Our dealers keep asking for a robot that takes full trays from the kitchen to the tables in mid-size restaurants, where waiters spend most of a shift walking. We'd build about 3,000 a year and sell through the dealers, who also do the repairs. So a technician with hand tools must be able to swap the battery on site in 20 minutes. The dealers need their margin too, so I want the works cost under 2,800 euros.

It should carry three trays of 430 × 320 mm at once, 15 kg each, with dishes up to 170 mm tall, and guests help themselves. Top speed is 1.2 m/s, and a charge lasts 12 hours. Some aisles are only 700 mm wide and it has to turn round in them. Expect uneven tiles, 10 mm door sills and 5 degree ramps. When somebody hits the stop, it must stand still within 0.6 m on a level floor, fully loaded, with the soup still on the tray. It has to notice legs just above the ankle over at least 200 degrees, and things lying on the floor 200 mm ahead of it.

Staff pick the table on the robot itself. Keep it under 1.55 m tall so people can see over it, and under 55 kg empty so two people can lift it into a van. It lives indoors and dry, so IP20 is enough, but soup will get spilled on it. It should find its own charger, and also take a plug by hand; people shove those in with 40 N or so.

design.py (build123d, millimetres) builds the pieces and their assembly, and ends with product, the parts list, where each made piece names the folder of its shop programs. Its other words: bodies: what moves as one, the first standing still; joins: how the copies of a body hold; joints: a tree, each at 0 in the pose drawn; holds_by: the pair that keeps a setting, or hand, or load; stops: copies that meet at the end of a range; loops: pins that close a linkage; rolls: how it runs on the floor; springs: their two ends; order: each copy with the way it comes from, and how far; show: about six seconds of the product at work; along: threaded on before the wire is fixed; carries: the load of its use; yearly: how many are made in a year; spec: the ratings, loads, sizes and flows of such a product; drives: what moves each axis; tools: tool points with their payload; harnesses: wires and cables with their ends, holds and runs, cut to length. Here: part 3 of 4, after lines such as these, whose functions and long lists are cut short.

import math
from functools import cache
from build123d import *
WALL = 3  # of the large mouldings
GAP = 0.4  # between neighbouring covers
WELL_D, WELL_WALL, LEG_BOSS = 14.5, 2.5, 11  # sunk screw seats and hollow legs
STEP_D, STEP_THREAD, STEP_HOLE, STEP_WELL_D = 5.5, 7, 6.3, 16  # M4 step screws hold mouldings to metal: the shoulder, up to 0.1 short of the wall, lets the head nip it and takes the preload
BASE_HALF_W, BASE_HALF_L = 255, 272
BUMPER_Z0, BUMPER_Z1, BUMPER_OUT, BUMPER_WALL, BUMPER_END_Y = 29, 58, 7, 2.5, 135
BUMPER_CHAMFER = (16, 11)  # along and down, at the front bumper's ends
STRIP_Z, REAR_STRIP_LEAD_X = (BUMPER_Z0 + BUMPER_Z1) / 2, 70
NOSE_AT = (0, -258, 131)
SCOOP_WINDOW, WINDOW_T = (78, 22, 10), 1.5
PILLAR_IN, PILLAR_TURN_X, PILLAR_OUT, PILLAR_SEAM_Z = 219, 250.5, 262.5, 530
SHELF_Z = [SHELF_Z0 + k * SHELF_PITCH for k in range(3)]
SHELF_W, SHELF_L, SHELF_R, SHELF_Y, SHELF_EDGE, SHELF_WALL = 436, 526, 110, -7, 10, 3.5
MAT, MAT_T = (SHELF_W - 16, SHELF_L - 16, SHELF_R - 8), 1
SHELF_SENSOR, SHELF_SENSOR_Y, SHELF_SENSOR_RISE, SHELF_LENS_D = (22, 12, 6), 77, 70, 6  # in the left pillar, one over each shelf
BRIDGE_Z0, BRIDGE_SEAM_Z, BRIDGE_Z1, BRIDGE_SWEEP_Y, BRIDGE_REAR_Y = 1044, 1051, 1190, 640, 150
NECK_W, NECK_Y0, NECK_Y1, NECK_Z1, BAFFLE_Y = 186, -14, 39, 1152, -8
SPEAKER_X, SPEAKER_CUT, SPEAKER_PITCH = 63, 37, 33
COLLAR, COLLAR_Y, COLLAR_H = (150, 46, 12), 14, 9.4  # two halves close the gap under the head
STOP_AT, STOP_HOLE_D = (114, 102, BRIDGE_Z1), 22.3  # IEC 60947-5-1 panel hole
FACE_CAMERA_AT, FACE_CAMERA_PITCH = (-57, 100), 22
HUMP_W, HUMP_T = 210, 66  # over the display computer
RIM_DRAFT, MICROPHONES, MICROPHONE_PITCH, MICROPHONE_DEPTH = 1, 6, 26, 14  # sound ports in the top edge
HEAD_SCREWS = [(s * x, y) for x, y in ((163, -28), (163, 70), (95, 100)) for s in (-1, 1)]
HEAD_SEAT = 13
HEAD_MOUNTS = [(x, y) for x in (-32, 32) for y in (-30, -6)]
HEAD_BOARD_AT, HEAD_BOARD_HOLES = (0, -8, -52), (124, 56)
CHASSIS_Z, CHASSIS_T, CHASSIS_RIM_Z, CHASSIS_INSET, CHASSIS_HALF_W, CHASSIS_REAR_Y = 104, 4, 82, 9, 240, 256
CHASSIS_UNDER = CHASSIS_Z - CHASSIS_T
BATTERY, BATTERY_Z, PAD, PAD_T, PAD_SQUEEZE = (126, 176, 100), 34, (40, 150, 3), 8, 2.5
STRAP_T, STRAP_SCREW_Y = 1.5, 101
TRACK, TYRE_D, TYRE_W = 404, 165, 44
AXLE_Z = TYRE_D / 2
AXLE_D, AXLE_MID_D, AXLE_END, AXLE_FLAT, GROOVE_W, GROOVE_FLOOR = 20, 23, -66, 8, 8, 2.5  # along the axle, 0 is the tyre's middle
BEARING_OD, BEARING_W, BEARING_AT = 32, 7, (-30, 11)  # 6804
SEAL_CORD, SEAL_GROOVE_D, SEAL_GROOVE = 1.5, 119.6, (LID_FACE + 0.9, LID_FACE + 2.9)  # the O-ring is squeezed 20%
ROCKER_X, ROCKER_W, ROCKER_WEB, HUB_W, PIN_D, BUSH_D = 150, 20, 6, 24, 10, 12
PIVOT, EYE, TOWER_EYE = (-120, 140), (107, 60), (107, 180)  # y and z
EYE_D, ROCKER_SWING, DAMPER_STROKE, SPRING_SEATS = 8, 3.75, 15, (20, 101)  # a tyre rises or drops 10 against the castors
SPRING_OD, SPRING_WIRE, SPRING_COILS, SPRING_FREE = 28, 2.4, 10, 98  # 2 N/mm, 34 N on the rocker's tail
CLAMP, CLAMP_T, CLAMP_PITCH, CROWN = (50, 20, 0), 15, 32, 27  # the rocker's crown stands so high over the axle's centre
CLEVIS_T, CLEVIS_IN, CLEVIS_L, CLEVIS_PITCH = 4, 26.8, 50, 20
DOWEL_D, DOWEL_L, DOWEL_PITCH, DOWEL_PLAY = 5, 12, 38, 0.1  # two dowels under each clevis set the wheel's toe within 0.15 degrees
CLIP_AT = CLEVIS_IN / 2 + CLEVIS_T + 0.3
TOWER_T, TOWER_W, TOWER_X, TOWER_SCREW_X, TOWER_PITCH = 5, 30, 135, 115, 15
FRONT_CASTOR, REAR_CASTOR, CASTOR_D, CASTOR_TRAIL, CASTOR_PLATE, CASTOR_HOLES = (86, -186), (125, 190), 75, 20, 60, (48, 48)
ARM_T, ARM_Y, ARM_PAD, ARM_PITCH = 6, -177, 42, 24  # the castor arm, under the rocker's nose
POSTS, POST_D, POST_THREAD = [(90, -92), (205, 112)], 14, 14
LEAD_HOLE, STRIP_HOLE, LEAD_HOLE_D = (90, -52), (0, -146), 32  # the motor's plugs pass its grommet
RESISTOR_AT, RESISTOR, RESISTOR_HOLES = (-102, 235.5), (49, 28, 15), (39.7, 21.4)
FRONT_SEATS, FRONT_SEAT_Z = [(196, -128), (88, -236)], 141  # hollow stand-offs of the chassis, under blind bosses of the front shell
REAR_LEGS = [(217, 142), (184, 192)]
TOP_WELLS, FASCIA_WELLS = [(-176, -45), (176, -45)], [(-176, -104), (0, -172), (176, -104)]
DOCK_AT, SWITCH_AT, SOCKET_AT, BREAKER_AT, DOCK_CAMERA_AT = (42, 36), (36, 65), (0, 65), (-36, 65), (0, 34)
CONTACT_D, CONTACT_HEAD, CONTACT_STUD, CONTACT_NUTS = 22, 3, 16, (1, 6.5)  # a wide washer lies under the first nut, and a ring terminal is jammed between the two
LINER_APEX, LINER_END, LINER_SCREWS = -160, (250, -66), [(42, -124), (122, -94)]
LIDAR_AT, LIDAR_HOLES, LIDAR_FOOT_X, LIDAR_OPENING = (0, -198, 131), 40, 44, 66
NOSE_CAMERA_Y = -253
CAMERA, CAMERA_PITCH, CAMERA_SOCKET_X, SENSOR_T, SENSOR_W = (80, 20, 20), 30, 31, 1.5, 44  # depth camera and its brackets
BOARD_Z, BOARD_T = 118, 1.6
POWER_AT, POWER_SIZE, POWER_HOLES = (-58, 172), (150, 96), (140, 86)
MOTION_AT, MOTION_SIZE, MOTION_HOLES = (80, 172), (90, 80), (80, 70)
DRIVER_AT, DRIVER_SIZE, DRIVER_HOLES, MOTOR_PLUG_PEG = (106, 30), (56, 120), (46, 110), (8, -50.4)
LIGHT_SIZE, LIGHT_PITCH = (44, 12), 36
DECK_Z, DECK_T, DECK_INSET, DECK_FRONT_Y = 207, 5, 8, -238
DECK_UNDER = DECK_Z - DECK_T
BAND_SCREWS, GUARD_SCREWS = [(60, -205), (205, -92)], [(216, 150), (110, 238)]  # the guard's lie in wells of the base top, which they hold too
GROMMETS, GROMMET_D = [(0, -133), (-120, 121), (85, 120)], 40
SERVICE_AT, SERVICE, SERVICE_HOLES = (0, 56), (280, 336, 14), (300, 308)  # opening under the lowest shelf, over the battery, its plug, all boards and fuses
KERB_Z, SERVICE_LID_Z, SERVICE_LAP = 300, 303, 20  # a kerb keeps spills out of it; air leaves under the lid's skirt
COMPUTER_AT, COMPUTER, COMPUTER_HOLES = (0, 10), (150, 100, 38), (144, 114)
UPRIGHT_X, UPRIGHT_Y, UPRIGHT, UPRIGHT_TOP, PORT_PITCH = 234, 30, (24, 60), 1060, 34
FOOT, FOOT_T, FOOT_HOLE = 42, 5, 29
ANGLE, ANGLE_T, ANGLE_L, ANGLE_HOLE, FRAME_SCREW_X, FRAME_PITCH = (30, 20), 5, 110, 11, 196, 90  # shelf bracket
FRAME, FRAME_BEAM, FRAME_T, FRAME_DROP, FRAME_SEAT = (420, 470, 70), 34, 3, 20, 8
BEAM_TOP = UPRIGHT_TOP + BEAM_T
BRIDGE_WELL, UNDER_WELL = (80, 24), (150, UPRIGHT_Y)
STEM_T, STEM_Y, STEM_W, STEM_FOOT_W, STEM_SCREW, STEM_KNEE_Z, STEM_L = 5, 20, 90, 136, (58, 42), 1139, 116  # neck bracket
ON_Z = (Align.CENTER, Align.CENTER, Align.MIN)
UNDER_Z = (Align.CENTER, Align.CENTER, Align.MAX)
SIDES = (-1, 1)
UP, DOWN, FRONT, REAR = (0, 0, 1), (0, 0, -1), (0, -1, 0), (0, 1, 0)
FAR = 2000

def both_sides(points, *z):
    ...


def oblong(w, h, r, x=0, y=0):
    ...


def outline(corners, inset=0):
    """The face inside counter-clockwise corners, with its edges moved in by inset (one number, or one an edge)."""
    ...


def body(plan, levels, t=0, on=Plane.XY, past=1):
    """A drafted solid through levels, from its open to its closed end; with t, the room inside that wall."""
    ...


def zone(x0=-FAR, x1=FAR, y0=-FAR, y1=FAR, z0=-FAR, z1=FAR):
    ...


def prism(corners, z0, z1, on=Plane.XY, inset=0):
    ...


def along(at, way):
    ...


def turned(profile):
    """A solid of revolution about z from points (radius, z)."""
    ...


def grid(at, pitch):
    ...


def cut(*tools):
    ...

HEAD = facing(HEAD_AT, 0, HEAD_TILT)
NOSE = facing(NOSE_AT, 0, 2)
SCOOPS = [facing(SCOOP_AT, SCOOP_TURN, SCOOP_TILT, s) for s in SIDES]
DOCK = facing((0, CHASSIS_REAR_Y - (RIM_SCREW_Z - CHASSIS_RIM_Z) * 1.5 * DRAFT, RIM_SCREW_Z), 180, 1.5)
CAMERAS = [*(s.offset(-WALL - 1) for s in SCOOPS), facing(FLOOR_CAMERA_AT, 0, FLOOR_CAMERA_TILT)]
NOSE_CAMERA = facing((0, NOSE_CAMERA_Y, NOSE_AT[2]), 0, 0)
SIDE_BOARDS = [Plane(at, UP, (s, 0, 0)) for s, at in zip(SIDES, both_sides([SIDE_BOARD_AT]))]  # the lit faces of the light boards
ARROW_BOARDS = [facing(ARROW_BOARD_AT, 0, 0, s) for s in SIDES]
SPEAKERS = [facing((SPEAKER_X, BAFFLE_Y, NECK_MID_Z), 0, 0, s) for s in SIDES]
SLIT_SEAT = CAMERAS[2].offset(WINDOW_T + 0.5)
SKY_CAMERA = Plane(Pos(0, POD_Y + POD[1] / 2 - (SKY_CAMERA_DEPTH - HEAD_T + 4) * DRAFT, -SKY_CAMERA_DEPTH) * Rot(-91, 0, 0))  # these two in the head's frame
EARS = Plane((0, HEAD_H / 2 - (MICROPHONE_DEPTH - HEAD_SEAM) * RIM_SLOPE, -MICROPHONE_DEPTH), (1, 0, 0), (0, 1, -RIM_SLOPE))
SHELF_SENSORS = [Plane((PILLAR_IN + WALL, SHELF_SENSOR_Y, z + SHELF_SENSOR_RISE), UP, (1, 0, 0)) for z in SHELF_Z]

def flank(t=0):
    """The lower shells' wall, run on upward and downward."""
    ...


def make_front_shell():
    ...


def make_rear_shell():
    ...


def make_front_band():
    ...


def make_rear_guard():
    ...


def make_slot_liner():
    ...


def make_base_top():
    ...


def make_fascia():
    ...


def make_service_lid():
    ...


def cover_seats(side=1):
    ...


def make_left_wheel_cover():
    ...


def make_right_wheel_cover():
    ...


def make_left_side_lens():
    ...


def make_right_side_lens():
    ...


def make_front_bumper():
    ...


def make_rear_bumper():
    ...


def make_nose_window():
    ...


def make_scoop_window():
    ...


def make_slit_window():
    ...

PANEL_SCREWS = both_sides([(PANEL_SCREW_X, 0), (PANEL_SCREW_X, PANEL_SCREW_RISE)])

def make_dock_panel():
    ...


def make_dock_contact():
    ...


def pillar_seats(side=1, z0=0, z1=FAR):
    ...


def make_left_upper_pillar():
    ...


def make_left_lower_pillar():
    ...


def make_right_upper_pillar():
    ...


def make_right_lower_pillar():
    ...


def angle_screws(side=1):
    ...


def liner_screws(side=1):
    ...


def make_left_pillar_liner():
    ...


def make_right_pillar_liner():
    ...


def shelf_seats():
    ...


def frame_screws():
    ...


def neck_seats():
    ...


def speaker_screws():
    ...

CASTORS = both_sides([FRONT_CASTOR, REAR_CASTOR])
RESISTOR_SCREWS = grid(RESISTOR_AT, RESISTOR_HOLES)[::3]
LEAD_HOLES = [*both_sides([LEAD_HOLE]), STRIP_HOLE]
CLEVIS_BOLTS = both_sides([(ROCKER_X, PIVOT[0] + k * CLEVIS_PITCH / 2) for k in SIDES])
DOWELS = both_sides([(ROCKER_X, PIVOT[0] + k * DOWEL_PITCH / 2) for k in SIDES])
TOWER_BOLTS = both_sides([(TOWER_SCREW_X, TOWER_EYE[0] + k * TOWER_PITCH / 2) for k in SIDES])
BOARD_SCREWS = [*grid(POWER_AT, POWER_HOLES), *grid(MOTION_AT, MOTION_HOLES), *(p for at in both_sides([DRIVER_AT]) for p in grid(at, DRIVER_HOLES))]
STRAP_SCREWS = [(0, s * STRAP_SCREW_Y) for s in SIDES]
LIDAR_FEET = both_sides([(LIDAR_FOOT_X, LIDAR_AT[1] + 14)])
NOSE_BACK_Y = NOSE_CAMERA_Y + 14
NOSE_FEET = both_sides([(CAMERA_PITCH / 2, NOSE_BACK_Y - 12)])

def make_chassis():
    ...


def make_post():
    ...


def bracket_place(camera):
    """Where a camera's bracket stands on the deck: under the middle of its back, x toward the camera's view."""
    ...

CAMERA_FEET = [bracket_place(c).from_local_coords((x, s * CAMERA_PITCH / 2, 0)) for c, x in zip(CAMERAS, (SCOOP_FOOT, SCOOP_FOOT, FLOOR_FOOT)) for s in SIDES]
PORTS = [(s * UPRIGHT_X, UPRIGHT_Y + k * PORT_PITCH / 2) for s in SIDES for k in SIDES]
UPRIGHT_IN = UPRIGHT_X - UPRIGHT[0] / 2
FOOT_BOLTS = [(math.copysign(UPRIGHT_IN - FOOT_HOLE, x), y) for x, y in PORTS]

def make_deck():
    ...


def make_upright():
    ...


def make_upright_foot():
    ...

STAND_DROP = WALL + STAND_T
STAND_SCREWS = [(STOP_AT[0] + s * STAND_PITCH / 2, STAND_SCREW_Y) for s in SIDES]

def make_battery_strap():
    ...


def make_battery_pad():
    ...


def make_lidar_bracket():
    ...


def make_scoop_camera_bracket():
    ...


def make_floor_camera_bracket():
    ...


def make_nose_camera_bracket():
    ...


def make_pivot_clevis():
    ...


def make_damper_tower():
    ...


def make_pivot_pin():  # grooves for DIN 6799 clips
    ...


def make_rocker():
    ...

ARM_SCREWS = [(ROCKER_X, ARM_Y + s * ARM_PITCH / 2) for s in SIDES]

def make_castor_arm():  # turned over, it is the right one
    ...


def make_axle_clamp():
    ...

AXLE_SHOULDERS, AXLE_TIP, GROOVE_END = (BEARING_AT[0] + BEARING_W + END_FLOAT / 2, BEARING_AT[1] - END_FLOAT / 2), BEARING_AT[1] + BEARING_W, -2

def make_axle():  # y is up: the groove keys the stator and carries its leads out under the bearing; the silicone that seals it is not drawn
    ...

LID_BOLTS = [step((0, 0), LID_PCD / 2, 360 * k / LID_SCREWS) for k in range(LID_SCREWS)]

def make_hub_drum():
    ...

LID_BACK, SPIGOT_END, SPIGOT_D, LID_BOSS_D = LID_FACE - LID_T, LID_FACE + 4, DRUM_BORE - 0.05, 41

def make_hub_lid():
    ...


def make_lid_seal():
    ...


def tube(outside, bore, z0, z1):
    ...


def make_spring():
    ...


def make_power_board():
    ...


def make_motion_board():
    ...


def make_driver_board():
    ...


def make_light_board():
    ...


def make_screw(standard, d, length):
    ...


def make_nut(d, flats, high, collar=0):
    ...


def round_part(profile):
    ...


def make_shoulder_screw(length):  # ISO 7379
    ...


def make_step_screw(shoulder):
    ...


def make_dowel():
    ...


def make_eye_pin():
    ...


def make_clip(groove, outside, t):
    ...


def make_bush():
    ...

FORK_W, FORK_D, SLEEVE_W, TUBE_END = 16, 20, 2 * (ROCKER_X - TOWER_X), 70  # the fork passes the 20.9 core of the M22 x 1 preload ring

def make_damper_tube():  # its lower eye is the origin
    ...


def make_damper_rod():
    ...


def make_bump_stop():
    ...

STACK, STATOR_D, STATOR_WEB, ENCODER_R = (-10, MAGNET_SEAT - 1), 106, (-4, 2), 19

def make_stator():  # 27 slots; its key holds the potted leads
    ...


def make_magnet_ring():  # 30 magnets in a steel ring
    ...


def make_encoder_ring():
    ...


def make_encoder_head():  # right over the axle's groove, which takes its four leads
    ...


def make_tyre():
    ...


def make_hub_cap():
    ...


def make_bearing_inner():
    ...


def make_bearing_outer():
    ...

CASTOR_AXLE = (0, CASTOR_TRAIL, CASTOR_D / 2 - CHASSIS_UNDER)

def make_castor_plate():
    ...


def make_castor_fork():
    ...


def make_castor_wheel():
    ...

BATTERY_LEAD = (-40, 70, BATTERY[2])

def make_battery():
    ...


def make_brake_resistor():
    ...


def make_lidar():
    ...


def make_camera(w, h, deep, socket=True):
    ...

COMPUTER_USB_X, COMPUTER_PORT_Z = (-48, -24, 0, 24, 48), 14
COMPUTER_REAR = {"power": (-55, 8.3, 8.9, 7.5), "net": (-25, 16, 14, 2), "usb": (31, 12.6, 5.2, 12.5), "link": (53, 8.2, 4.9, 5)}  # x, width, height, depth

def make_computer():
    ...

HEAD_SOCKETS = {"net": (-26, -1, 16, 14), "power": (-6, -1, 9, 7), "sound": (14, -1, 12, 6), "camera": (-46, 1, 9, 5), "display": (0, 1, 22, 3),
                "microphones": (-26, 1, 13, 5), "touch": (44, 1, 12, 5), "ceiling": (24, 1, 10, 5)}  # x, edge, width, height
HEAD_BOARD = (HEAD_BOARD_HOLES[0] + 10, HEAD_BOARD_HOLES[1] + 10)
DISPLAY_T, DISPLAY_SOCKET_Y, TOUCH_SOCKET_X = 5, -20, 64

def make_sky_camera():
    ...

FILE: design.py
def make_microphone_array():
    with BuildPart() as array:
        add(prism(oblong(MICROPHONES * MICROPHONE_PITCH - 12, 8, 1), -WALL - 3, -WALL))
    return array.part


def make_shelf_sensor():
    with BuildPart() as sensor:
        extrude(outline(oblong(*SHELF_SENSOR[:2], 1)), SHELF_SENSOR[2])
        Cylinder(SHELF_LENS_D / 2, WALL, align=UNDER_Z)
    return sensor.part


def make_speaker():
    with BuildPart() as speaker:
        extrude(outline(oblong(40, 40, 3.5)), 0.8)
        with GridLocations(SPEAKER_PITCH, SPEAKER_PITCH, 2, 2):
            Hole(1.6)
        add(turned([(0, -18), (15, -18), (15, -8), (16.5, -8), (18, 0), (18, 2), (0, 2)]))
        cut(turned([(0, -3), (5, -5), (16, 2), (0, 2)]))
    return speaker.part


STOP_TRAVEL, STOP_NUT = 5, (-STAND_DROP - 6, -STAND_DROP)


def make_stop_body():
    return round_part([(0, -13), (11, -13), (11, 0), (14.75, 0), (14.75, 10), (13.75, 11), (9.15, 11), (9.15, 10 - STOP_TRAVEL), (0, 10 - STOP_TRAVEL)])


def make_stop_head():
    with BuildPart() as head:
        revolve(Plane.XZ * outline([(0, 10, 0), (9, 10, 0), (9, 20, 0), (20, 20, 1.5), (20, 39, 9.5), (0, 39, 0)]), Axis.Z)
    return head.part


def make_stop_contacts():
    with BuildPart() as contacts:
        add([prism(oblong(29.5, 29.5, 2), -19, -13), *(prism(oblong(38, 9.7, 0, y=s * 5), -47, -19) for s in SIDES)])
    return contacts.part


def make_main_switch():
    with BuildPart() as switch:
        add(turned([(0, -17), (9.8, -17), (9.8, -WALL - 4), (10.6, -WALL - 0.1), (10, -WALL - 0.1), (10, 0), (11.5, 0), (11.5, 1.5), (8, 2), (7.5, 3.5), (0, 3)]))
        add([zone(x - 0.4, x + 0.4, -2.4, 2.4, -24, -17) for x in (-4, 4)])
    return switch.part


def make_charge_socket():
    return round_part([(0, -16), (5, -16), (5, -9), (6, -9), (6, 0), (7.5, 0), (7.5, 2), (2.9, 2), (2.9, -8), (1.25, -8), (1.25, 0), (0, 0)])


BREAKER, BREAKER_NECK, BREAKER_TABS = (29, 15, 32), 9, 16  # body; neck's length; pitch of the tabs


def make_battery_breaker():  # pulled out, it parts the battery from everything
    w, h, deep = BREAKER
    with BuildPart() as breaker:
        extrude(outline(oblong(w, h, 2)), -deep)
        add(turned([(0, 0), (6, 0), (6, BREAKER_NECK), (3, BREAKER_NECK), (3, BREAKER_NECK + 3), (5, BREAKER_NECK + 4), (5, BREAKER_NECK + 6), (0, BREAKER_NECK + 6)]))
        add([prism(oblong(0.8, 6.3, 0, s * BREAKER_TABS / 2), -deep - 9, -deep) for s in SIDES])
    return breaker.part


def make_contact_strip(**half):
    with BuildPart() as strip:
        add(flank(-3.9) & zone(**half, z0=STRIP_Z - 7, z1=STRIP_Z + 7))
        cut(flank())
    return strip.part


def make_grommet(hole, panel):
    r = hole / 2
    return round_part([(r - 2, -2), (r + 0.5, -2), (r + 1.2, 0), (r, 0), (r, panel), (r + 3, panel), (r + 2, panel + 2), (r - 2, panel + 2), (r - 3, panel), (r - 3, 0)])


def make_tie_mount():
    with BuildPart() as mount:
        extrude(outline(oblong(16, 16, 2)), 1)
        Box(6, 10, 4, align=ON_Z)
        cut(zone(y0=-3, y1=3, z0=1, z1=2.8))
    return mount.part


# The meals that it carries
TRAY_T = 3


def make_meal_tray():
    plan, levels = oblong(320, 430, 28), [(18, 0, 0), (0, 12, 5)]
    with BuildPart() as tray:
        add(body(plan, levels))
        cut(body(plan, levels, TRAY_T))
    return tray.part


def make_square_plate():
    plan, levels = oblong(134, 134, 24), [(22, 0, 0), (0, 16, 6)]
    with BuildPart() as dish:
        add(body(plan, levels))
        cut(body(plan, levels, 4))
    return dish.part


def make_bowl(d, h, belly):
    r = d / 2
    with BuildPart() as bowl:
        revolve(Plane.XZ * outline([(0, 0, 0), (r - 3, 0, belly), (r, h, 1), (r - 3.5, h, 1), (r - 6.3, 5, belly - 4), (0, 5, 0)]), Axis.Z)
    return bowl.part


def make_lidded_bowl():
    with BuildPart() as bowl:
        revolve(Plane.XZ * outline([(0, 0, 0), (70, 0, 42), (79, 58, 1), (73, 59, 0), (62, 80, 20), (36, 86, 0), (38, 97, 1), (34, 97, 1), (33, 88, 0), (0, 88, 0)]), Axis.Z)
    return bowl.part


# ---------------------------------------------------------------- places; of two copies the first is on the robot's right (-x)


def at(point, way):
    """The place of a round part whose z points along way."""
    return along(point, way).location


def over(points, z, way=UP):
    return [at((p[0], p[1], z), way) for p in map(tuple, points)]


FLIP = Rot(180, 0, 0)
HUBS = [Plane((s * TRACK / 2, 0, AXLE_Z), (0, s, 0), (s, 0, 0)).location for s in SIDES]
DAMPERS = [Pos(s * ROCKER_X, *EYE) for s in SIDES]
PIVOTS = [Plane((s * ROCKER_X, *PIVOT), DOWN, (1, 0, 0)).location for s in SIDES]
EYE_PINS = [Plane((s * (ROCKER_X + FORK_W / 2), *EYE), UP, (s, 0, 0)).location for s in SIDES]
SHELVES = [Pos(0, SHELF_Y, z) for z in SHELF_Z]
FRAMES = [p * Pos(0, 0, -FRAME_DROP) for p in SHELVES]
LIGHTS = [p.offset(-BOARD_T).location for p in SIDE_BOARDS + ARROW_BOARDS]
DRIVERS = [Pos(*p, BOARD_Z) for p in both_sides([DRIVER_AT])]
CLAMP_Z = AXLE_Z - AXLE_FLAT - CLAMP_T
COLLARS = [Pos(0, NECK_Y1, NECK_Z1 - GAP / 2) * Rot(1, 0, 0) * Pos(0, COLLAR_Y - NECK_Y1, 0) * Rot(0, 0, 90 - 90 * s) for s in SIDES]
MEALS = [Pos(x, y, z + MAT_T) for (x, y), z in zip(((12, -38), (-8, -42), (-4, -44)), SHELF_Z)]

# Every screw, by size and by what it holds
SCREWS = {
    ("ISO4762", 6, 16): {"posts": over(both_sides(POSTS), CHASSIS_UNDER, DOWN), "deck": over(both_sides(POSTS), DECK_Z), "crossbeam": over(PORTS, BEAM_TOP),
                         **{f"arm {n}": over([(s * x, y) for x, y in ARM_SCREWS], CHASSIS_UNDER, DOWN) for n, s in enumerate(SIDES, 1)}},
    ("ISO4762", 6, 20): {"uprights": over(PORTS, DECK_UNDER, DOWN), "feet": over(FOOT_BOLTS, DECK_Z + FOOT_T)},
    ("ISO4762", 6, 30): {f"clamp {n}": over([(s * ROCKER_X, k * CLAMP_PITCH / 2) for k in SIDES], CLAMP_Z, DOWN) for n, s in enumerate(SIDES, 1)},
    ("ISO7380", 6, 14): {"clevises": over(CLEVIS_BOLTS, CHASSIS_Z + CLEVIS_T), "towers": over(TOWER_BOLTS, CHASSIS_Z + TOWER_T),
                         **{f"foot {n}": [at((s * (UPRIGHT_IN - FOOT_T), y, DECK_Z + FOOT_HOLE), (-s, 0, 0)) for _, y in PORTS[:2]] for n, s in enumerate(SIDES, 1)}},
    ("ISO7380", 5, 16): {f"bracket {3 * n + k + 1}": [at((x - s * ANGLE_T, y, z), (-s, 0, 0)) for x, y, z in angle_screws(s)[2 * k : 2 * k + 2]] for n, s in enumerate(SIDES) for k in range(3)},
    ("ISO7380", 6, 12): {"neck bracket": over(both_sides([STEM_SCREW]), BEAM_TOP + STEM_T), **{f"castor {n}": over(grid(p, CASTOR_HOLES), CHASSIS_UNDER - 2.5, DOWN) for n, p in enumerate(CASTORS, 1)}},
    ("ISO7380", 5, 8): {f"frame {n}": [f * p for p in over(frame_screws(), FRAME_T)] for n, f in enumerate(FRAMES, 1)},
    ("ISO7380", 4, 10): {"lidar feet": over(LIDAR_FEET, CHASSIS_Z + SENSOR_T), "nose feet": over(NOSE_FEET, CHASSIS_Z + SENSOR_T), "stop bracket": over(STAND_SCREWS, UPRIGHT_TOP, DOWN)},
    ("ISO7380", 4, 8): {**{f"lid {n}": [hub * p for p in over(LID_BOLTS, LID_BACK, DOWN)] for n, hub in enumerate(HUBS, 1)},
                        "computer": over(grid(COMPUTER_AT, COMPUTER_HOLES), DECK_Z + 2), "camera feet": over(CAMERA_FEET, DECK_Z + SENSOR_T), "strap": over(STRAP_SCREWS, DECK_Z + STRAP_T)},
    ("STEP", STEP_D, WELL_WALL): {**{f"wheel cover {n}": [at((x + s * WELL_WALL, y, z), (s, 0, 0)) for x, y, z in cover_seats(s)] for n, s in enumerate(SIDES, 1)},
                                  **{f"shelf {n}": [f * p for p in over(shelf_seats(), WELL_WALL - FRAME_SEAT)] for n, f in enumerate(SHELVES, 1)},
                                  "base top": over(TOP_WELLS, DECK_Z + WELL_WALL), "fascia": over(FASCIA_WELLS, DECK_Z + WELL_WALL),
                                  "bridge top": over(both_sides([BRIDGE_WELL]), BEAM_TOP + WELL_WALL), "bridge bottom": over(both_sides([UNDER_WELL]), UPRIGHT_TOP - WELL_WALL, DOWN),
                                  "speaker housing": [at((x, y - WELL_WALL, z), FRONT) for x, y, z in neck_seats()]},

    ("STEP", STEP_D, WALL): {"dock panel": [DOCK.location * Pos(*p, WALL) for p in PANEL_SCREWS], "head": [HEAD.location * p for p in over(HEAD_MOUNTS, -HUMP_T, DOWN)],
                             **{f"liner {n}": [at(p, (-s, 0, 0)) for p in liner_screws(s)] for n, s in enumerate(SIDES, 1)}},
    ("ISO7380", 3, 8): {"boards": over(BOARD_SCREWS, BOARD_Z + BOARD_T), "resistor": over(RESISTOR_SCREWS, CHASSIS_Z + 2)},
    ("ISO7380", 3, 6): {"lidar": over(grid(LIDAR_AT, (LIDAR_HOLES, LIDAR_HOLES)), LIDAR_AT[2] - SENSOR_T, DOWN),
                        **{f"camera {n}": [c.location * Pos(s * CAMERA_PITCH / 2, 0, -CAMERA[2] - SENSOR_T) * FLIP for s in SIDES] for n, c in enumerate(CAMERAS, 1)},
                        "nose camera": [at((s * CAMERA_PITCH / 2, NOSE_BACK_Y + SENSOR_T, NOSE_AT[2]), REAR) for s in SIDES]},
    ("TAPPING", 4.2, 16): {"front shell": over(both_sides(FRONT_SEATS), FRONT_SEAT_Z - WELL_WALL, DOWN), "rear shell": over(both_sides(REAR_LEGS), CHASSIS_UNDER, DOWN), "slot liner": over(both_sides(LINER_SCREWS), DECK_Z),
                           "guard": over(both_sides(GUARD_SCREWS), DECK_Z + WELL_WALL)},
    ("TAPPING", 2.9, 13): {"band": over(both_sides(BAND_SCREWS), DECK_Z)},
    ("TAPPING", 2.9, 9.5): {"service lid": over(grid(SERVICE_AT, SERVICE_HOLES), SERVICE_LID_Z + WELL_WALL),
                            **{f"{half} pillar {n}": [at((x - s * WELL_WALL, y, z), (-s, 0, 0)) for x, y, z in pillar_seats(s, *span)]
                               for n, s in enumerate(SIDES, 1) for half, span in (("lower", (0, PILLAR_SEAM_Z)), ("upper", (PILLAR_SEAM_Z, FAR)))},
                            "speakers": [at(p - Vector(0, 0.8, 0), FRONT) for p in speaker_screws()],
                            "display computer": [HEAD.location * p for p in over(grid(HEAD_BOARD_AT, HEAD_BOARD_HOLES), HEAD_BOARD_AT[2] + BOARD_T)],
                            "bezel": [HEAD.location * p for p in over(HEAD_SCREWS, -HEAD_SEAT - WELL_WALL, DOWN)]},
    ("TAPPING", 2.2, 6.5): {f"light {n}": [p * Pos(s * LIGHT_PITCH / 2, 0, 0) * FLIP for s in SIDES] for n, p in enumerate(LIGHTS, 1)},
}


def screw_name(standard, d, length):
    return {"ISO4762": f"Cap screw M{d}x{length}", "ISO7380": f"Button screw M{d}x{length}", "TAPPING": f"Tapping screw {d}x{length}", "STEP": f"Step screw {d}x{length}"}[standard]


def screw_copies(*kind):
    screw = make_step_screw(kind[2]) if kind[0] == "STEP" else make_screw(*kind)
    return [place * screw for places in SCREWS[kind].values() for place in places]


def screws(use):
    """The names of the screws that hold one thing."""
    for kind, uses in SCREWS.items():
        if use in uses:
            return [f"{screw_name(*kind)}-{n}" for n, u in enumerate((u for u in uses for _ in uses[u]), 1) if u == use]


def drive_in(use, travel=30):
    """The step of assembly that drives them."""
    kind = next(k for k in SCREWS if use in SCREWS[k])
    return {"put": screws(use), "from": list(Plane(SCREWS[kind][use][0]).z_dir), "travel": travel}


def copies(piece, places):
    return [place * piece for place in places]


# ---------------------------------------------------------------- wiring
# Battery 25.2 V -> 20 A breaker on the dock panel, which is also its isolator -> two 30 A relays in series -> a 10 A fuse and a driver board for each hub motor,
# 5 A each at rated torque, 12.5 A for seconds at peak.
# The stop is of category 1. The button's second contact makes the motion board brake at 1.5 m/s2, which takes 0.8 s and 0.48 m from 1.2 m/s at any load, and then open the relays.
# Its first contact cuts their coils, which a 3300 uF capacitor keeps in for about 1.3 s whatever the boards do. The drivers stay awake on 12 V and hold by shorting the windings.
# At any loss of power the second relay lays the drivers' bus on the 1.2 ohm brake resistor. The motors feed it through the bridges' own diodes: 10 A and 148 N at 1.2 m/s, and 0.8 m to rest loaded.
# A diode back to the battery limits the bus meanwhile. There is no friction brake: switched off, the robot is pushed by hand and parked on a level floor.
# The coils return through the charge socket's break contact, which the motion board reads too: with a plug in, live or dead, the drives have no power.
# The motion board reads both bumpers' contact strips as voltages (2.1 sound, 0 pressed, 3.3 broken or unplugged), and the three shelf sensors.
# Battery -> fuse 5 A -> main switch -> 12 V 3 A (navigation computer; lights and drivers' logic behind 0.5 A), 12 V 3 A (head, behind 2 A)
# and 5 V 3 A (motion board, behind 0.5 A; shelf sensors behind a further 0.2 A).
# Ground meets the chassis at one screw of the power board.
# Dock contacts and charge socket, 29.4 V 6 A -> a pair of diodes each -> fuse 7.5 A -> battery.
# Encoders and Hall sensors go to their drivers, these by CAN to the motion board, and that by a serial link to the navigation computer.
# The leads of stop button and screen are left long, so that bridge top and bezel come away.
# Lidar and the base's cameras hang on the navigation computer's USB, and the display computer on its Ethernet, with screen, touch panel, face and ceiling cameras, microphones and speakers.

ACROSS = (1, 0, 0)
PILLAR_TIES = range(280, 1006, 145)
TIE_MOUNTS = {  # the copy that each sticks on, and its place: x along the cable
    **{f"motor {s}": ("Chassis-1", Plane((s * LEAD_HOLE[0], -24, CHASSIS_UNDER), FRONT, DOWN)) for s in SIDES},
    "bumper": ("Chassis-1", Plane((0, -176, CHASSIS_UNDER), REAR, DOWN)),
    **{key: ("Chassis-1", Plane((x, y, CHASSIS_Z), way, UP)) for key, x, y, way in (
        ("nose camera", 38, -160, REAR), ("lamp -1", -192, -100, ACROSS), ("cross", -50, -128, ACROSS), ("lamp 1", 192, -100, (-1, 0, 0)),
        ("rocker -1", -116, -98, (1, -1, 0)), ("rocker 1", 116, -98, (-1, -1, 0)), ("fork", 72, -114, REAR), ("channel", 75, 5, REAR), ("rear", 75, 102, REAR),
        ("supply", 8, 113, ACROSS), ("CAN", -14, 100, (-1, 0, 0)))},
    **{key: ("Deck-1", Plane((x, y, DECK_Z), way, UP)) for key, x, y, way in (
        ("camera 1", -60, -138, (1, 3, 0)), ("camera 2", 84, -125, (-3, 4, 0)), ("camera 3", 36, -148, REAR), ("link", 53, 103, REAR), ("dock camera", 31, 109, FRONT), ("deck -1", -172, 84, (-4, -1, 0)), ("deck 1", 165, 84, (4, -1, 0)))},
    **{f"pillar {s} {z}": (f"Upright-{n}", Plane((s * UPRIGHT_X, UPRIGHT_Y + UPRIGHT[1] / 2, z), UP, REAR)) for n, s in enumerate(SIDES, 1) for z in PILLAR_TIES},
    **{key: ("Crossbeam-1", Plane((x, y, BEAM_TOP), (-x, 0, 0), UP)) for key, x, y in (("beam -1", -172, 36), ("beam 1", 190, 36), ("beam", -108, 14))},
    "lamp beam": ("Crossbeam-1", Plane((-100, 49, BEAM_TOP), (-1, 0, 0), UP)),
    "foot": ("Neck bracket-1", Plane((30, 49, BEAM_TOP + STEM_T), (-1, 0, 0), UP)),
    "neck": ("Neck bracket-1", Plane((-10, STEM_Y - STEM_T, 1114), UP, FRONT)),
}
LAST_MOUNT = f"Tie mount-{len(TIE_MOUNTS)}"
POWER, MOTION, NAVIGATION, SCREEN = "Power board-1", "Motion board-1", "Navigation computer-1", "Display computer-1"


def header(board, ref, **more):
    return {"board": board, "ref": ref, **more}


def terminal(copy, by, plane, point, out, row=ACROSS, **more):
    """An end on a bought unit, given in that unit's plane."""
    world = lambda way: list(plane.from_local_coords(way) - plane.origin)
    return {"on": copy, "by": by, "at": list(plane.from_local_coords(point)), "out": world(out), "row": world(row), **more}


def computer_port(by, x, side):
    return terminal(NAVIGATION, by, Plane((*COMPUTER_AT, DECK_Z)), (x, side * COMPUTER[1] / 2, COMPUTER_PORT_Z), (0, side, 0))


def screen_port(by, name, **more):
    x, side, _, high = HEAD_SOCKETS[name]
    return terminal(SCREEN, by, Plane(HEAD.location * Pos(*HEAD_BOARD_AT)), (x, side * HEAD_BOARD[1] / 2, BOARD_T + high / 2), (0, side, 0), **more)


def ties(d, *keys, **more):
    """Cable ties round a bundle of diameter d."""
    return {key: {"tie": f"Tie mount-{n}", "at": list(place.from_local_coords((0, 0, 4.2 + d / 2))), "along": list(place.x_dir), **more}
            for n, (key, (_, place)) in enumerate(TIE_MOUNTS.items(), 1) if key in keys}


def up_pillar(s):
    """The run from tie to tie behind an upright."""
    return [f"pillar {s} {PILLAR_TIES[0]}", *(item for low, high in zip(PILLAR_TIES, PILLAR_TIES[1:]) for item in (high - low + 1, f"pillar {s} {high}"))]


def wires(a, b, size, amps, *rows):
    """Rows (net, pin at a, pin at b, colour)."""
    return [[net, f"{a}.{i}", f"{b}.{j}", f"{size} {colour}", amps] for net, i, j, colour in rows]


def straight(*rows):
    """Rows (net, colour), pin to like pin."""
    return [(net, k, k, colour) for k, (net, colour) in enumerate(rows, 1)]


def lead(name, after, a, b, via, size, amps, rows, holds=None, cover="twisted"):
    return {"name": name, "after": after, "ends": {"a": a, "b": b}, "holds": holds or {}, "runs": [{"via": ["a", *via, "b"], "cover": cover}], "wires": wires("a", "b", size, amps, *rows)}


def ready_made(name, after, a, b, via, kind="USB cable", d=3.2, holds=None):
    return {"name": name, "after": after, "ends": {"a": a, "b": b}, "holds": holds or {}, "runs": [["a", *via, "b"]], "cables": [{"kind": kind, "d": d, "from": "a", "to": "b", "amps": 0.4}]}


def motor_leads(n, s, hand, phase_length, sensor_length):
    """Their housings go on once the motor's lid is shut. They pass the chassis grommet, so a wheel is changed by unplugging it."""
    groove, driver, (x, y) = GROOVE_FLOOR + 3.3, f"Driver board-{n}", LEAD_HOLE
    return {"name": f"{hand} motor leads", "after": driver,
            "ends": {"motor": terminal(f"Stator-{n}", "lead", Plane(HUBS[n - 1]), (0, groove, STACK[0]), DOWN, pitch=0.3),
                     "encoder": terminal(f"Encoder head-{n}", "lead", Plane(HUBS[n - 1]), (0, ENCODER_R, STACK[0] - 3), FRONT, pitch=0.8),
                     "phases": header(driver, "J2", fitted_in_place=True), "sensors": header(driver, "J3", fitted_in_place=True)},
            "holds": {"groove": {"at": [s * (TRACK / 2 + AXLE_SHOULDERS[0] + 1), 0, AXLE_Z + groove], "along": [-s, 0, 0]},
                      "axle": {"tie": f"Axle-{n}", "at": [s * (TRACK / 2 + AXLE_END + 2), 0, AXLE_Z + groove], "along": [-s, 0, 0]}, **ties(5.6, f"motor {s}"),
                      "fork": {"at": [s * x, y, 150], "along": list(UP)}},
            "runs": [["motor", 12, "groove"], ["encoder", 18, "groove"], ["groove", 43, "axle"], {"via": ["axle", 75, [s * 108, 6, 86], f"motor {s}", 80, [s * x, y, CHASSIS_Z + 6], "fork"], "cover": "braid"},
                     ["fork", phase_length, [s * 98, -36, 178], "phases"], {"via": ["fork", sensor_length, [s * 82, -30, 170], [s * 84, 10, 162], "sensors"], "cover": "twisted"}],
            "wires": wires("motor", "phases", "AWG16 PTFE", 5, ("U", 1, 1, "yellow"), ("V", 2, 3, "green"), ("W", 3, 2, "blue"))
            + wires("motor", "sensors", "AWG28 PTFE", 0.05, *((net, k + 3, k, colour) for net, k, _, colour in straight(
                ("+5V", "red"), ("GND", "black"), ("HALL_U", "yellow"), ("HALL_V", "green"), ("HALL_W", "blue"))))
            + wires("encoder", "sensors", "AWG28 PTFE", 0.05, *((net, k, k + 5, colour) for net, k, _, colour in straight(("+5V", "orange"), ("GND", "brown"), ("ENC_A", "white"), ("ENC_B", "grey"))))}


def lamp(n):
    return header(f"Light board-{n}", "J1")


LAMP, USB = straight(("+12VL", "orange"), ("LAMP", "violet")), straight(("VBUS", "red"), ("DM", "white"), ("DP", "green"), ("GND", "black"))
CAN = straight(("+12VL", "orange"), ("GND", "black"), ("CANH", "yellow"), ("CANL", "green"))
BUMP, STRIP_PLUG = straight(("BUMP", "white"), ("GND", "black")), {"by": "JST SM 2", "at": [0, -220, 88], "row": list(ACROSS)}
STOP_PINS = {str(k): [x, y, BRIDGE_Z1 - 47] for k, (x, y) in enumerate(grid(STOP_AT, (24, 10)), 1)}
HARNESSES = [
    lead("Battery leads", "Battery-1", terminal("Battery-1", "lead", Plane((0, 0, BATTERY_Z + 3)), BATTERY_LEAD, UP, pitch=5), header(POWER, "J1", after="@fascia"), [135, [-34, 100, 180]],
         "AWG12 silicone", 12, straight(("GND", "black"), ("BAT", "red")), cover="bonded"),
    lead("Breaker leads", "@dock panel", terminal("Battery breaker-1", "spade 6.3", DOCK, (*BREAKER_AT, -BREAKER[2] - 1), DOWN, pitch=BREAKER_TABS), header(POWER, "J12"), [105, [14, 166, 176]],
         "AWG12 silicone", 12, straight(("BAT", "red"), ("VBAT", "orange")), cover="ties"),
    lead("Right drive supply", POWER, header(POWER, "J6", keyed="by length"), header("Driver board-1", "J1"), [100, [-96, 108, 168]], "AWG16 silicone", 5, straight(("GND", "black"), ("VRIGHT>VDRV", "red"))),
    lead("Left drive supply", POWER, header(POWER, "J7", keyed="by length"), header("Driver board-2", "J1"), [120, [-50, 116, 158], [-30, 111, 122], "supply", 160, [56, 104, 135], [78, 88, 168]],
         "AWG16 silicone", 5, straight(("GND", "black"), ("VLEFT>VDRV", "red")), ties(5.8, "supply")),
    lead("Resistor leads", POWER, terminal("Brake resistor-1", "lead", Plane((*RESISTOR_AT, CHASSIS_Z)), (-RESISTOR[0] / 2, 0, 8), (-1, 0, 0), REAR, pitch=3), header(POWER, "J11"),
         [148, [-142, 232, 128], [-100, 220, 162]], "AWG18 silicone", 2, straight(("GND", "black"), ("BRAKE", "white"))),
    lead("Right CAN", POWER, header(MOTION, "J2", keyed="by length"), header("Driver board-1", "J4"), [125, [50, 118, 152], [30, 99, 130], "CAN", 125, [-60, 98, 122], [-84, 88, 146]], "AWG26", 0.05, CAN, ties(2.6, "CAN")),
    lead("Left CAN", POWER, header(MOTION, "J3", keyed="by length"), header("Driver board-2", "J4"), [85, [110, 111, 150]], "AWG26", 0.05, CAN),
    lead("Board link", POWER, header(POWER, "J10"), header(MOTION, "J1"), [65, [25, 176, 152]], "AWG24", 0.7,
         straight(("+12VL", "orange"), ("+5V", "red"), ("GND", "black"), ("ENABLE", "white"), ("VSENSE", "grey"), ("DOCKED", "blue"), ("RELEASE", "green"), ("CORD", "yellow")), cover="tape"),
    motor_leads(1, -1, "Right", 80, 150),
    motor_leads(2, 1, "Left", 80, 130),
    lead("Switch leads", "@dock panel", terminal("Main switch-1", "spade 4.8", DOCK, (*SWITCH_AT, WALL - 18), DOWN, pitch=8), header(POWER, "J2", keyed="by colour"), [48, [-30, 210, 156]],
         "AWG20", 2, straight(("VFUSED", "red"), ("VSW", "brown"))),
    {"name": "Charge leads", "after": "@dock panel",
     "ends": {"socket": terminal("Charge socket-1", "solder", DOCK, (*SOCKET_AT, WALL - 16), DOWN, pitch=3.2), "board": header(POWER, "J4")},
     "runs": [{"via": ["socket", 54, [-3, 216, 158], "board"], "cover": "twisted"}],
     "wires": wires("socket", "board", "AWG18", 6, *straight(("PLUG", "red"), ("GND", "black"))) + wires("socket", "board", "AWG20", 0.08, ("CORD", 3, 3, "yellow"))},
    {"name": "Dock leads", "after": "Contact nut-2",
     "ends": {"board": header(POWER, "J3", keyed="by colour", after="@dock panel"),
              **{f"contact {n}": terminal(f"Dock contact-{n}", "ring M5", DOCK, (x, y, -CONTACT_NUTS[1] + 0.8), (-math.copysign(0.8, x), -0.6, 0), DOWN) for n, (x, y) in enumerate(both_sides([DOCK_AT]), 1)}},
     "runs": [["contact 1", 140, [16, 232, 116], [-25, 227, 126], [-46, 222, 152], "board"], ["contact 2", 95, [-26, 234, 118], [-52, 226, 152], "board"]],
     "wires": [["DOCK", "contact 2.1", "board.1", "AWG18 red", 6], ["GND", "contact 1.1", "board.2", "AWG18 black", 6]]},
    {"name": "Front loom", "after": "@dock panel",
     "ends": {"right lamp": lamp(1), "left lamp": lamp(2), "strip": {**STRIP_PLUG, "out": list(REAR), "mates": "Strip lead.b"},
              "right out": header(MOTION, "J7", keyed="by length"), "left out": header(MOTION, "J8", keyed="by length"), "input": header(MOTION, "J5")},
     "holds": {**ties(2, "lamp -1", "lamp 1", "rocker -1", "rocker 1", "cross", "bumper"), **ties(3.4, "fork", "channel", "rear")},
     "runs": [["right lamp", 100, [-229, -92, 124], [-216, -100, 136], "lamp -1", 83, [-150, -88, 109], "rocker -1", 78, "cross", 140, [50, -134, 109], "fork"],
              ["left lamp", 100, [229, -94, 124], [216, -100, 136], "lamp 1", 83, [150, -88, 109], "rocker 1", 80, [82, -132, 119], "fork"],
              ["strip", 38, "bumper", 125, [2, -146, 102], [24, -142, 111], [62, -136, 111], "fork"],
              {"via": ["fork", 122, [70, -52, 111], "channel", 98, "rear"], "cover": "tape"},
              ["rear", 65, [72, 124, 140], "input"], ["rear", 105, [82, 122, 136], [100, 148, 146], "left out"], ["rear", 140, [66, 122, 138], [66, 175, 146], "right out"]],
     "wires": [*(w for hand in ("right", "left") for w in wires(f"{hand} out", f"{hand} lamp", "AWG26", 0.03, *LAMP)), *wires("input", "strip", "AWG26", 0.01, *BUMP)]},
    lead("Strip lead", "@front shell", terminal("Contact strip-1", "lead", Plane.XY, (0, 0.3 - BASE_HALF_L, STRIP_Z), REAR, pitch=1.5), {**STRIP_PLUG, "out": list(FRONT), "mates": "Front loom.strip"},
         [75, [0, -254, 54], [0, -250, 80]], "AWG26", 0.01, BUMP),
    lead("Rear strip lead", "@rear shell", terminal("Rear contact strip-1", "lead", Plane.XY, (REAR_STRIP_LEAD_X, BASE_HALF_L - 3.4, STRIP_Z), FRONT, pitch=1.5), header(MOTION, "J10", keyed="by length"),
         [165, [80, 259, 64], [82, 259, 108], [84, 228, 146]], "AWG26", 0.01, straight(("BUMP_REAR", "white"), ("GND", "black"))),
    lead("Computer supply", NAVIGATION, header(POWER, "J8", keyed="by colour"), computer_port("JST VH 2", COMPUTER_REAR["power"][0], 1), [185, [-112, 124, 195], [-106, 114, 226]], "AWG20", 2, straight(("+12V", "orange"), ("GND", "black"))),
    lead("Serial link", NAVIGATION, header(MOTION, "J4"), computer_port("JST PH 3", COMPUTER_REAR["link"][0], 1), [160, [78, 126, 195], [68, 126, 224], "link", 44], "AWG26", 0.01,
         straight(("GND", "black"), ("TX", "white"), ("RX", "green")), ties(2, "link")),
    ready_made("Lidar cable", NAVIGATION, terminal("Lidar-1", "lead", Plane(LIDAR_AT), (-8, 30, 7), REAR), computer_port("USB-A", COMPUTER_USB_X[1], -1), [190, [-7, -132, 144], [-7, -122, 166], [-7, -124, 210], [-16, -98, 234]]),
    ready_made("Nose camera cable", NAVIGATION, terminal("Nose camera-1", "lead", NOSE_CAMERA, (37, 3, NOSE_CAMERA_Y - NOSE_BACK_Y), DOWN), computer_port("USB-A", COMPUTER_USB_X[2], -1),
               [86, "nose camera", 205, [28, -136, 130], [9, -126, 172], [7, -126, 210], [3, -98, 234]], holds=ties(3.2, "nose camera")),
    ready_made("Dock camera cable", NAVIGATION, terminal("Dock camera-1", "lead", DOCK, (DOCK_CAMERA_AT[0] - 8, DOCK_CAMERA_AT[1] + 11, -14), DOWN), computer_port("USB-A", COMPUTER_REAR["usb"][0], 1),
               [185, [18, 212, 138], [32, 170, 150], [32, 148, 205], "dock camera", 27], holds=ties(3.2, "dock camera")),
    *(ready_made(f"Camera cable {n}", "@camera 3", terminal(f"Depth camera-{n}", "USB-C", CAMERAS[n - 1], (CAMERA_SOCKET_X, 0, -CAMERA[2]), DOWN), computer_port("USB-A", COMPUTER_USB_X[port], -1),
                 [first, f"camera {n}", second], holds=ties(3.2, f"camera {n}")) for n, port, first, second in ((1, 0, 80, 75), (2, 4, 85, 80), (3, 3, 85, 90))),
    {"name": "Right pillar loom", "after": NAVIGATION,
     "ends": {"supply": header(POWER, "J9"), "net": computer_port("RJ45", COMPUTER_REAR["net"][0], 1),
              "head supply": screen_port("JST XH 2", "power", after=SCREEN), "head net": screen_port("RJ45", "net", after=SCREEN)},
     "holds": {**ties(5.4, "deck -1", *up_pillar(-1)), **ties(5.4, "beam -1", "beam", "neck", after=LAST_MOUNT)},
     "runs": [["supply", 170, [-116, 124, 195], [-128, 112, 226], "deck -1"], ["net", 177, [-48, 104, 236], [-100, 94, 240], "deck -1"],
              ["deck -1", 114, [-218, 70, 226], *up_pillar(-1), 148, [-234, 67, 1052], [-216, 48, 1085], "beam -1"],
              ["beam -1", 71, "beam", 127, [-70, 8, 1074], [-24, 8, 1082], "neck"], ["neck", 105, "head supply"], ["neck", 86, "head net"]],
     "wires": wires("supply", "head supply", "AWG22", 1.2, *straight(("+12VH", "orange"), ("GND", "black"))),
     "cables": [{"kind": "Cat6 slim patch cable", "d": 3.8, "from": "net", "to": "head net", "amps": 0.1}]},
    {"name": "Left pillar loom", "after": NAVIGATION,
     "ends": {"coil": header(POWER, "J5"), "sense": header(MOTION, "J6"), "lamps": header(MOTION, "J9"), "right lamp": lamp(3), "left lamp": lamp(4),
              "stop": terminal("Stop button contacts-1", "ferrule", Plane(STOP_AT), (0, 0, -47), DOWN, pins=STOP_PINS), "shelves": header(MOTION, "J11"),
              **{f"shelf {n}": terminal(f"Shelf sensor-{n}", "JST GH 3", p, (-SHELF_SENSOR[0] / 2, 0, 3), (-1, 0, 0), REAR, after="@bracket 6") for n, p in enumerate(SHELF_SENSORS, 1)}},
     "holds": {**ties(5.6, "deck 1", *up_pillar(1)), **ties(5, "beam 1", after=LAST_MOUNT), **ties(2, "foot", "lamp beam", after=LAST_MOUNT), "fork": {"at": [90, 124, 186], "along": list(UP)}},
     "runs": [["coil", 135, [10, 130, 160], [70, 128, 166], "fork"], ["sense", 65, "fork"], ["lamps", 80, "fork"], ["shelves", 105, [110, 160, 156], "fork"],
              {"via": ["fork", 125, [92, 121, 212], [118, 104, 228], "deck 1", 120, [218, 70, 226], *up_pillar(1), 133, [234, 67, 1055], [220, 46, 1083], "beam 1"], "cover": "braid"},
              ["beam 1", 175, [160, 56, 1082], [136, 100, 1088], "stop"], ["beam 1", 85, [160, 24, 1082], [168, 4, 1084], "left lamp"],
              ["beam 1", 182, [150, 64, 1072], [114, 72, 1068], [76, 66, 1074], "foot", 133, [-58, 51, 1077], "lamp beam", 110, [-128, 36, 1086], [-150, 12, 1084], "right lamp"],
              [f"pillar 1 {PILLAR_TIES[0]}", 114, [227, 71, SHELF_Z[0]], "shelf 1"], [f"pillar 1 {PILLAR_TIES[2]}", 84, [228, 67, SHELF_Z[1] + 6], "shelf 2"], [f"pillar 1 {PILLAR_TIES[4]}", 50, "shelf 3"]],
     "wires": [*wires("coil", "stop", "AWG24", 0.08, ("LOOP", 1, 1, "brown"), ("RUN", 2, 3, "red")), *wires("sense", "stop", "AWG24", 0.01, ("STOP", 1, 2, "white"), ("GND", 2, 4, "black")),
               *wires("lamps", "right lamp", "AWG26", 0.03, *LAMP), *wires("lamps", "left lamp", "AWG26", 0.03, *((net, i + 3, j, colour) for net, i, j, colour in LAMP)),
               *(w for n in (1, 2, 3) for w in wires("shelves", f"shelf {n}", "AWG28", 0.02, ("+5VS", 3 * n - 2, 1, "red"), ("GND", 3 * n - 1, 2, "black"), (f"SHELF{n}", 3 * n, 3, "blue")))]},
    {"name": "Speaker leads", "after": "@speakers",
     "ends": {"amplifier": screen_port("JST PH 4", "sound"),
              **{f"speaker {n}": terminal(f"Speaker-{n}", "solder", SPEAKERS[n - 1], (-s * 12, 9, -13), (-s * 0.8, 0.6, 0), UP, pitch=4) for n, s in enumerate(SIDES, 1)}},
     "runs": [["speaker 1", 125, [-25, 2, 1144], [2, 4, 1158], "amplifier"], ["speaker 2", 105, [22, 6, 1148], "amplifier"]],
     "wires": [w for n in (1, 2) for w in wires("amplifier", f"speaker {n}", "AWG26", 0.8, (f"SPK{n}P", 2 * n - 1, 1, "red"), (f"SPK{n}N", 2 * n, 2, "black"))]},
    ready_made("Display flex", "Grille-1", screen_port("FFC 30", "display"), terminal("Display-1", "FFC 30", HEAD, (0, DISPLAY_SOCKET_Y, -WALL - DISPLAY_T - 1.5), REAR),
               [110, list(HEAD.from_local_coords((0, 46, -30)))], "FFC 30-way 0.5 pitch", 0.3),
    lead("Face camera leads", "Grille-1", screen_port("JST GH 4", "camera"), terminal("Face camera-1", "lead", HEAD, (*FACE_CAMERA_AT, -WALL - 5), DOWN, pitch=1.2),
         [125, *(list(HEAD.from_local_coords(p)) for p in ((-80, 40, -32), (-70, 70, -15)))], "AWG28", 0.1, USB),
    lead("Touch leads", "Grille-1", screen_port("JST GH 6", "touch"), terminal("Display-1", "JST GH 6", HEAD, (TOUCH_SOCKET_X, DISPLAY_SOCKET_Y, -WALL - DISPLAY_T - 2.5), REAR),
         [110, list(HEAD.from_local_coords((56, 44, -28)))], "AWG28", 0.05, straight(("+3V3", "red"), ("GND", "black"), ("SCL", "yellow"), ("SDA", "green"), ("INT", "white"), ("RESET", "blue"))),
    lead("Ceiling camera leads", SCREEN, screen_port("JST GH 5", "ceiling"), terminal("Ceiling camera-1", "lead", Plane(HEAD.location * SKY_CAMERA.location), (0, 0, -WALL - 14), DOWN, pitch=1.2),
         [70, list(HEAD.from_local_coords((10, 50, -40)))], "AWG28", 0.2, USB),
    lead("Microphone leads", SCREEN, screen_port("JST GH 7", "microphones"), terminal("Microphone array-1", "lead", Plane(HEAD.location * EARS.location), (-30, 0, -WALL - 3), DOWN, pitch=1.2),
         [100, list(HEAD.from_local_coords((-30, 56, -17)))], "AWG28", 0.06, USB),
]


if __name__ == "__main__":
    assembly = Compound(children=[
        make_chassis(),  # Chassis-1
        *copies(make_post(), over(both_sides(POSTS), CHASSIS_Z)),  # Post
        Pos(0, 0, DECK_UNDER) * make_deck(),  # Deck-1
        *copies(make_castor_plate(), [Pos(*p, CHASSIS_UNDER) for p in CASTORS]),  # Castor plate
        *copies(make_castor_fork(), [Pos(*p, CHASSIS_UNDER) for p in CASTORS]),  # Castor fork
        *copies(make_castor_wheel(), [Pos(*p, CHASSIS_UNDER) * at(CASTOR_AXLE, (1, 0, 0)) for p in CASTORS]),  # Castor wheel
        *copies(make_pivot_clevis(), [Pos(s * ROCKER_X, PIVOT[0], CHASSIS_Z) for s in SIDES]),  # Pivot clevis
        *copies(make_dowel(), over(DOWELS, CHASSIS_Z + CLEVIS_T - DOWEL_L)),  # Clevis dowel
        *copies(make_pivot_pin(), PIVOTS),  # Pivot pin
        *copies(make_clip(8, 16, 1), [p * Pos(0, 0, z) for p in PIVOTS for z in (-CLIP_AT - 1.025, CLIP_AT + 0.025)]),  # Pin clip
        *copies(make_bush(), [p * turn * Pos(0, 0, HUB_W / 2) for p in PIVOTS for turn in (FLIP, Rot())]),  # Flanged bush
        *copies(make_rocker(), [Pos(s * ROCKER_X, 0, AXLE_Z) * Plane.YZ.location for s in SIDES]),  # Rocker
        *copies(make_castor_arm(), [Pos(0, 0, CHASSIS_UNDER + ARM_T) * Rot(0, 180, 0), Pos(0, 0, CHASSIS_UNDER)]),  # Castor arm
        *copies(make_axle_clamp(), [Pos(s * ROCKER_X, 0, CLAMP_Z) * Rot(0, 0, 90) for s in SIDES]),  # Axle clamp
        *copies(make_damper_tower(), [Pos(s * TOWER_X, TOWER_EYE[0], CHASSIS_Z) * Rot(0, 0, 90 - 90 * s) for s in SIDES]),  # Damper tower
        *copies(make_damper_tube(), DAMPERS),  # Damper tube
        *copies(make_damper_rod(), DAMPERS),  # Damper rod
        *copies(make_bump_stop(), DAMPERS),  # Bump stop
        *copies(tube(SPRING_OD, 22, SPRING_SEATS[0] - 4, SPRING_SEATS[0]), DAMPERS),  # Preload ring
        *copies(make_spring(), [p * Pos(0, 0, SPRING_SEATS[0]) for p in DAMPERS]),  # Spring
        *copies(make_eye_pin(), EYE_PINS),  # Eye pin
        *copies(make_clip(6, 12, 0.7), [p * Pos(0, 0, -FORK_W - 0.825) for p in EYE_PINS]),  # Eye clip
        *copies(make_shoulder_screw(SLEEVE_W), [at((s * (TOWER_X + SLEEVE_W), *TOWER_EYE), (s, 0, 0)) for s in SIDES]),  # Upper eye bolt
        *copies(make_nut(6, 10, 5.2), [at((s * (TOWER_X - TOWER_T), *TOWER_EYE), (-s, 0, 0)) for s in SIDES]),  # Eye bolt nut
        *copies(make_nut(6, 10, 5.2, 1.8), over(FOOT_BOLTS, DECK_UNDER, DOWN)),  # Lock nut
        *copies(make_axle(), HUBS),  # Axle
        *copies(make_stator(), HUBS),  # Stator
        *copies(make_magnet_ring(), HUBS),  # Magnet ring
        *copies(make_encoder_head(), HUBS),  # Encoder head
        *copies(make_encoder_ring(), HUBS),  # Encoder ring
        *copies(make_bearing_inner(), [p * Pos(0, 0, z) for p in HUBS for z in BEARING_AT]),  # Bearing inner ring
        *copies(make_bearing_outer(), [p * Pos(0, 0, z) for p in HUBS for z in BEARING_AT]),  # Bearing outer ring
        *copies(make_hub_drum(), HUBS),  # Hub drum
        *copies(make_hub_lid(), HUBS),  # Hub lid
        *copies(make_hub_cap(), HUBS),  # Hub cap
        *copies(make_lid_seal(), [p * Pos(0, 0, sum(SEAL_GROOVE) / 2) for p in HUBS]),  # Lid O-ring
        *copies(make_tyre(), HUBS),  # Tyre
        Pos(0, 0, BATTERY_Z) * make_battery(),  # Battery-1
        Pos(0, 0, BATTERY_Z + BATTERY[2]) * make_battery_pad(),  # Battery pad-1
        Pos(0, 0, DECK_Z) * Rot(0, 0, 90) * make_battery_strap(),  # Battery strap-1
        Pos(*POWER_AT, BOARD_Z) * make_power_board(),  # Power board-1
        Pos(*RESISTOR_AT, CHASSIS_Z) * make_brake_resistor(),  # Brake resistor-1
        Pos(*MOTION_AT, BOARD_Z) * make_motion_board(),  # Motion board-1
        *copies(make_driver_board(), DRIVERS),  # Driver board
        *copies(make_light_board(), LIGHTS),  # Light board
        DOCK.location * make_dock_panel(),  # Dock panel-1
        *copies(make_dock_contact(), [DOCK.location * Pos(*p, WALL) for p in both_sides([DOCK_AT])]),  # Dock contact
        *copies(tube(15, 5.3, 0, CONTACT_NUTS[0]), [DOCK.location * Pos(*p) * FLIP for p in both_sides([DOCK_AT])]),  # Contact washer
        *copies(make_nut(5, 8, 4.7), [DOCK.location * Pos(*p, -z) * FLIP for z in CONTACT_NUTS for p in both_sides([DOCK_AT])]),  # Contact nut
        DOCK.location * Pos(*SWITCH_AT, WALL) * make_main_switch(),  # Main switch-1
        DOCK.location * Pos(*DOCK_CAMERA_AT, WALL) * make_sky_camera(),  # Dock camera-1
        DOCK.location * Pos(*SOCKET_AT, WALL) * make_charge_socket(),  # Charge socket-1
        DOCK.location * Pos(*SOCKET_AT) * FLIP * make_nut(12, 14, 2.5),  # Socket nut-1
        DOCK.location * Pos(*BREAKER_AT) * make_battery_breaker(),  # Battery breaker-1
        DOCK.location * Pos(*BREAKER_AT, WALL) * make_nut(12, 16, 2.5),  # Breaker nut-1
        Pos(*LIDAR_AT) * make_lidar(),  # Lidar-1
        Pos(*LIDAR_AT[:2], CHASSIS_Z) * make_lidar_bracket(),  # Lidar bracket-1
        NOSE_CAMERA.location * make_camera(*CAMERA[:2], NOSE_BACK_Y - NOSE_CAMERA_Y, socket=False),  # Nose camera-1
        Plane((0, NOSE_BACK_Y, CHASSIS_Z), FRONT, UP).location * make_nose_camera_bracket(),  # Nose camera bracket-1
        *copies(make_camera(*CAMERA), [c.location for c in CAMERAS]),  # Depth camera
        *copies(make_scoop_camera_bracket(), [bracket_place(c).location for c in CAMERAS[:2]]),  # Scoop camera bracket
        bracket_place(CAMERAS[2]).location * make_floor_camera_bracket(),  # Floor camera bracket-1
        Pos(*COMPUTER_AT, DECK_Z) * make_computer(),  # Navigation computer-1
        *copies(make_grommet(GROMMET_D, DECK_T), over(GROMMETS, DECK_UNDER)),  # Deck grommet
        *copies(make_grommet(LEAD_HOLE_D, CHASSIS_T), over(LEAD_HOLES, CHASSIS_UNDER)),  # Chassis grommet
        *copies(make_tie_mount(), [mount[1].location for mount in TIE_MOUNTS.values()]),  # Tie mount
        make_front_shell(),  # Front shell-1
        make_rear_shell(),  # Rear shell-1
        make_slot_liner(),  # Slot liner-1

        make_front_band(),  # Front band-1
        make_rear_guard(),  # Rear guard-1
        make_base_top(),  # Base top-1
        make_fascia(),  # Fascia-1
        Pos(*SERVICE_AT, SERVICE_LID_Z) * make_service_lid(),  # Service lid-1
        make_right_wheel_cover(),  # Right wheel cover-1
        make_left_wheel_cover(),  # Left wheel cover-1
        make_right_side_lens(),  # Right side lens-1
        make_left_side_lens(),  # Left side lens-1
        make_front_bumper(),  # Front bumper-1
        make_rear_bumper(),  # Rear bumper-1
        make_contact_strip(y1=-BUMPER_END_Y - BUMPER_CHAMFER[0]),  # Contact strip-1
        make_contact_strip(y0=BUMPER_END_Y + 6),  # Rear contact strip-1
        NOSE.location * make_nose_window(),  # Nose window-1
        *copies(make_scoop_window(), [p.location for p in SCOOPS]),  # Scoop window
        SLIT_SEAT.offset(-WINDOW_T).location * make_slit_window(),  # Slit window-1
        *copies(make_upright(), [Pos(s * UPRIGHT_X, UPRIGHT_Y, DECK_Z) * Rot(0, 0, 90 - 90 * s) for s in SIDES]),  # Upright
        *copies(make_upright_foot(), [Plane((s * UPRIGHT_IN, UPRIGHT_Y, DECK_Z), (-s, 0, 0), (0, s, 0)).location for s in SIDES]),  # Upright foot
        make_right_pillar_liner(),  # Right pillar liner-1
        make_left_pillar_liner(),  # Left pillar liner-1
        make_right_lower_pillar(),  # Right lower pillar-1
        make_left_lower_pillar(),  # Left lower pillar-1
        make_right_upper_pillar(),  # Right upper pillar-1
        make_left_upper_pillar(),  # Left upper pillar-1
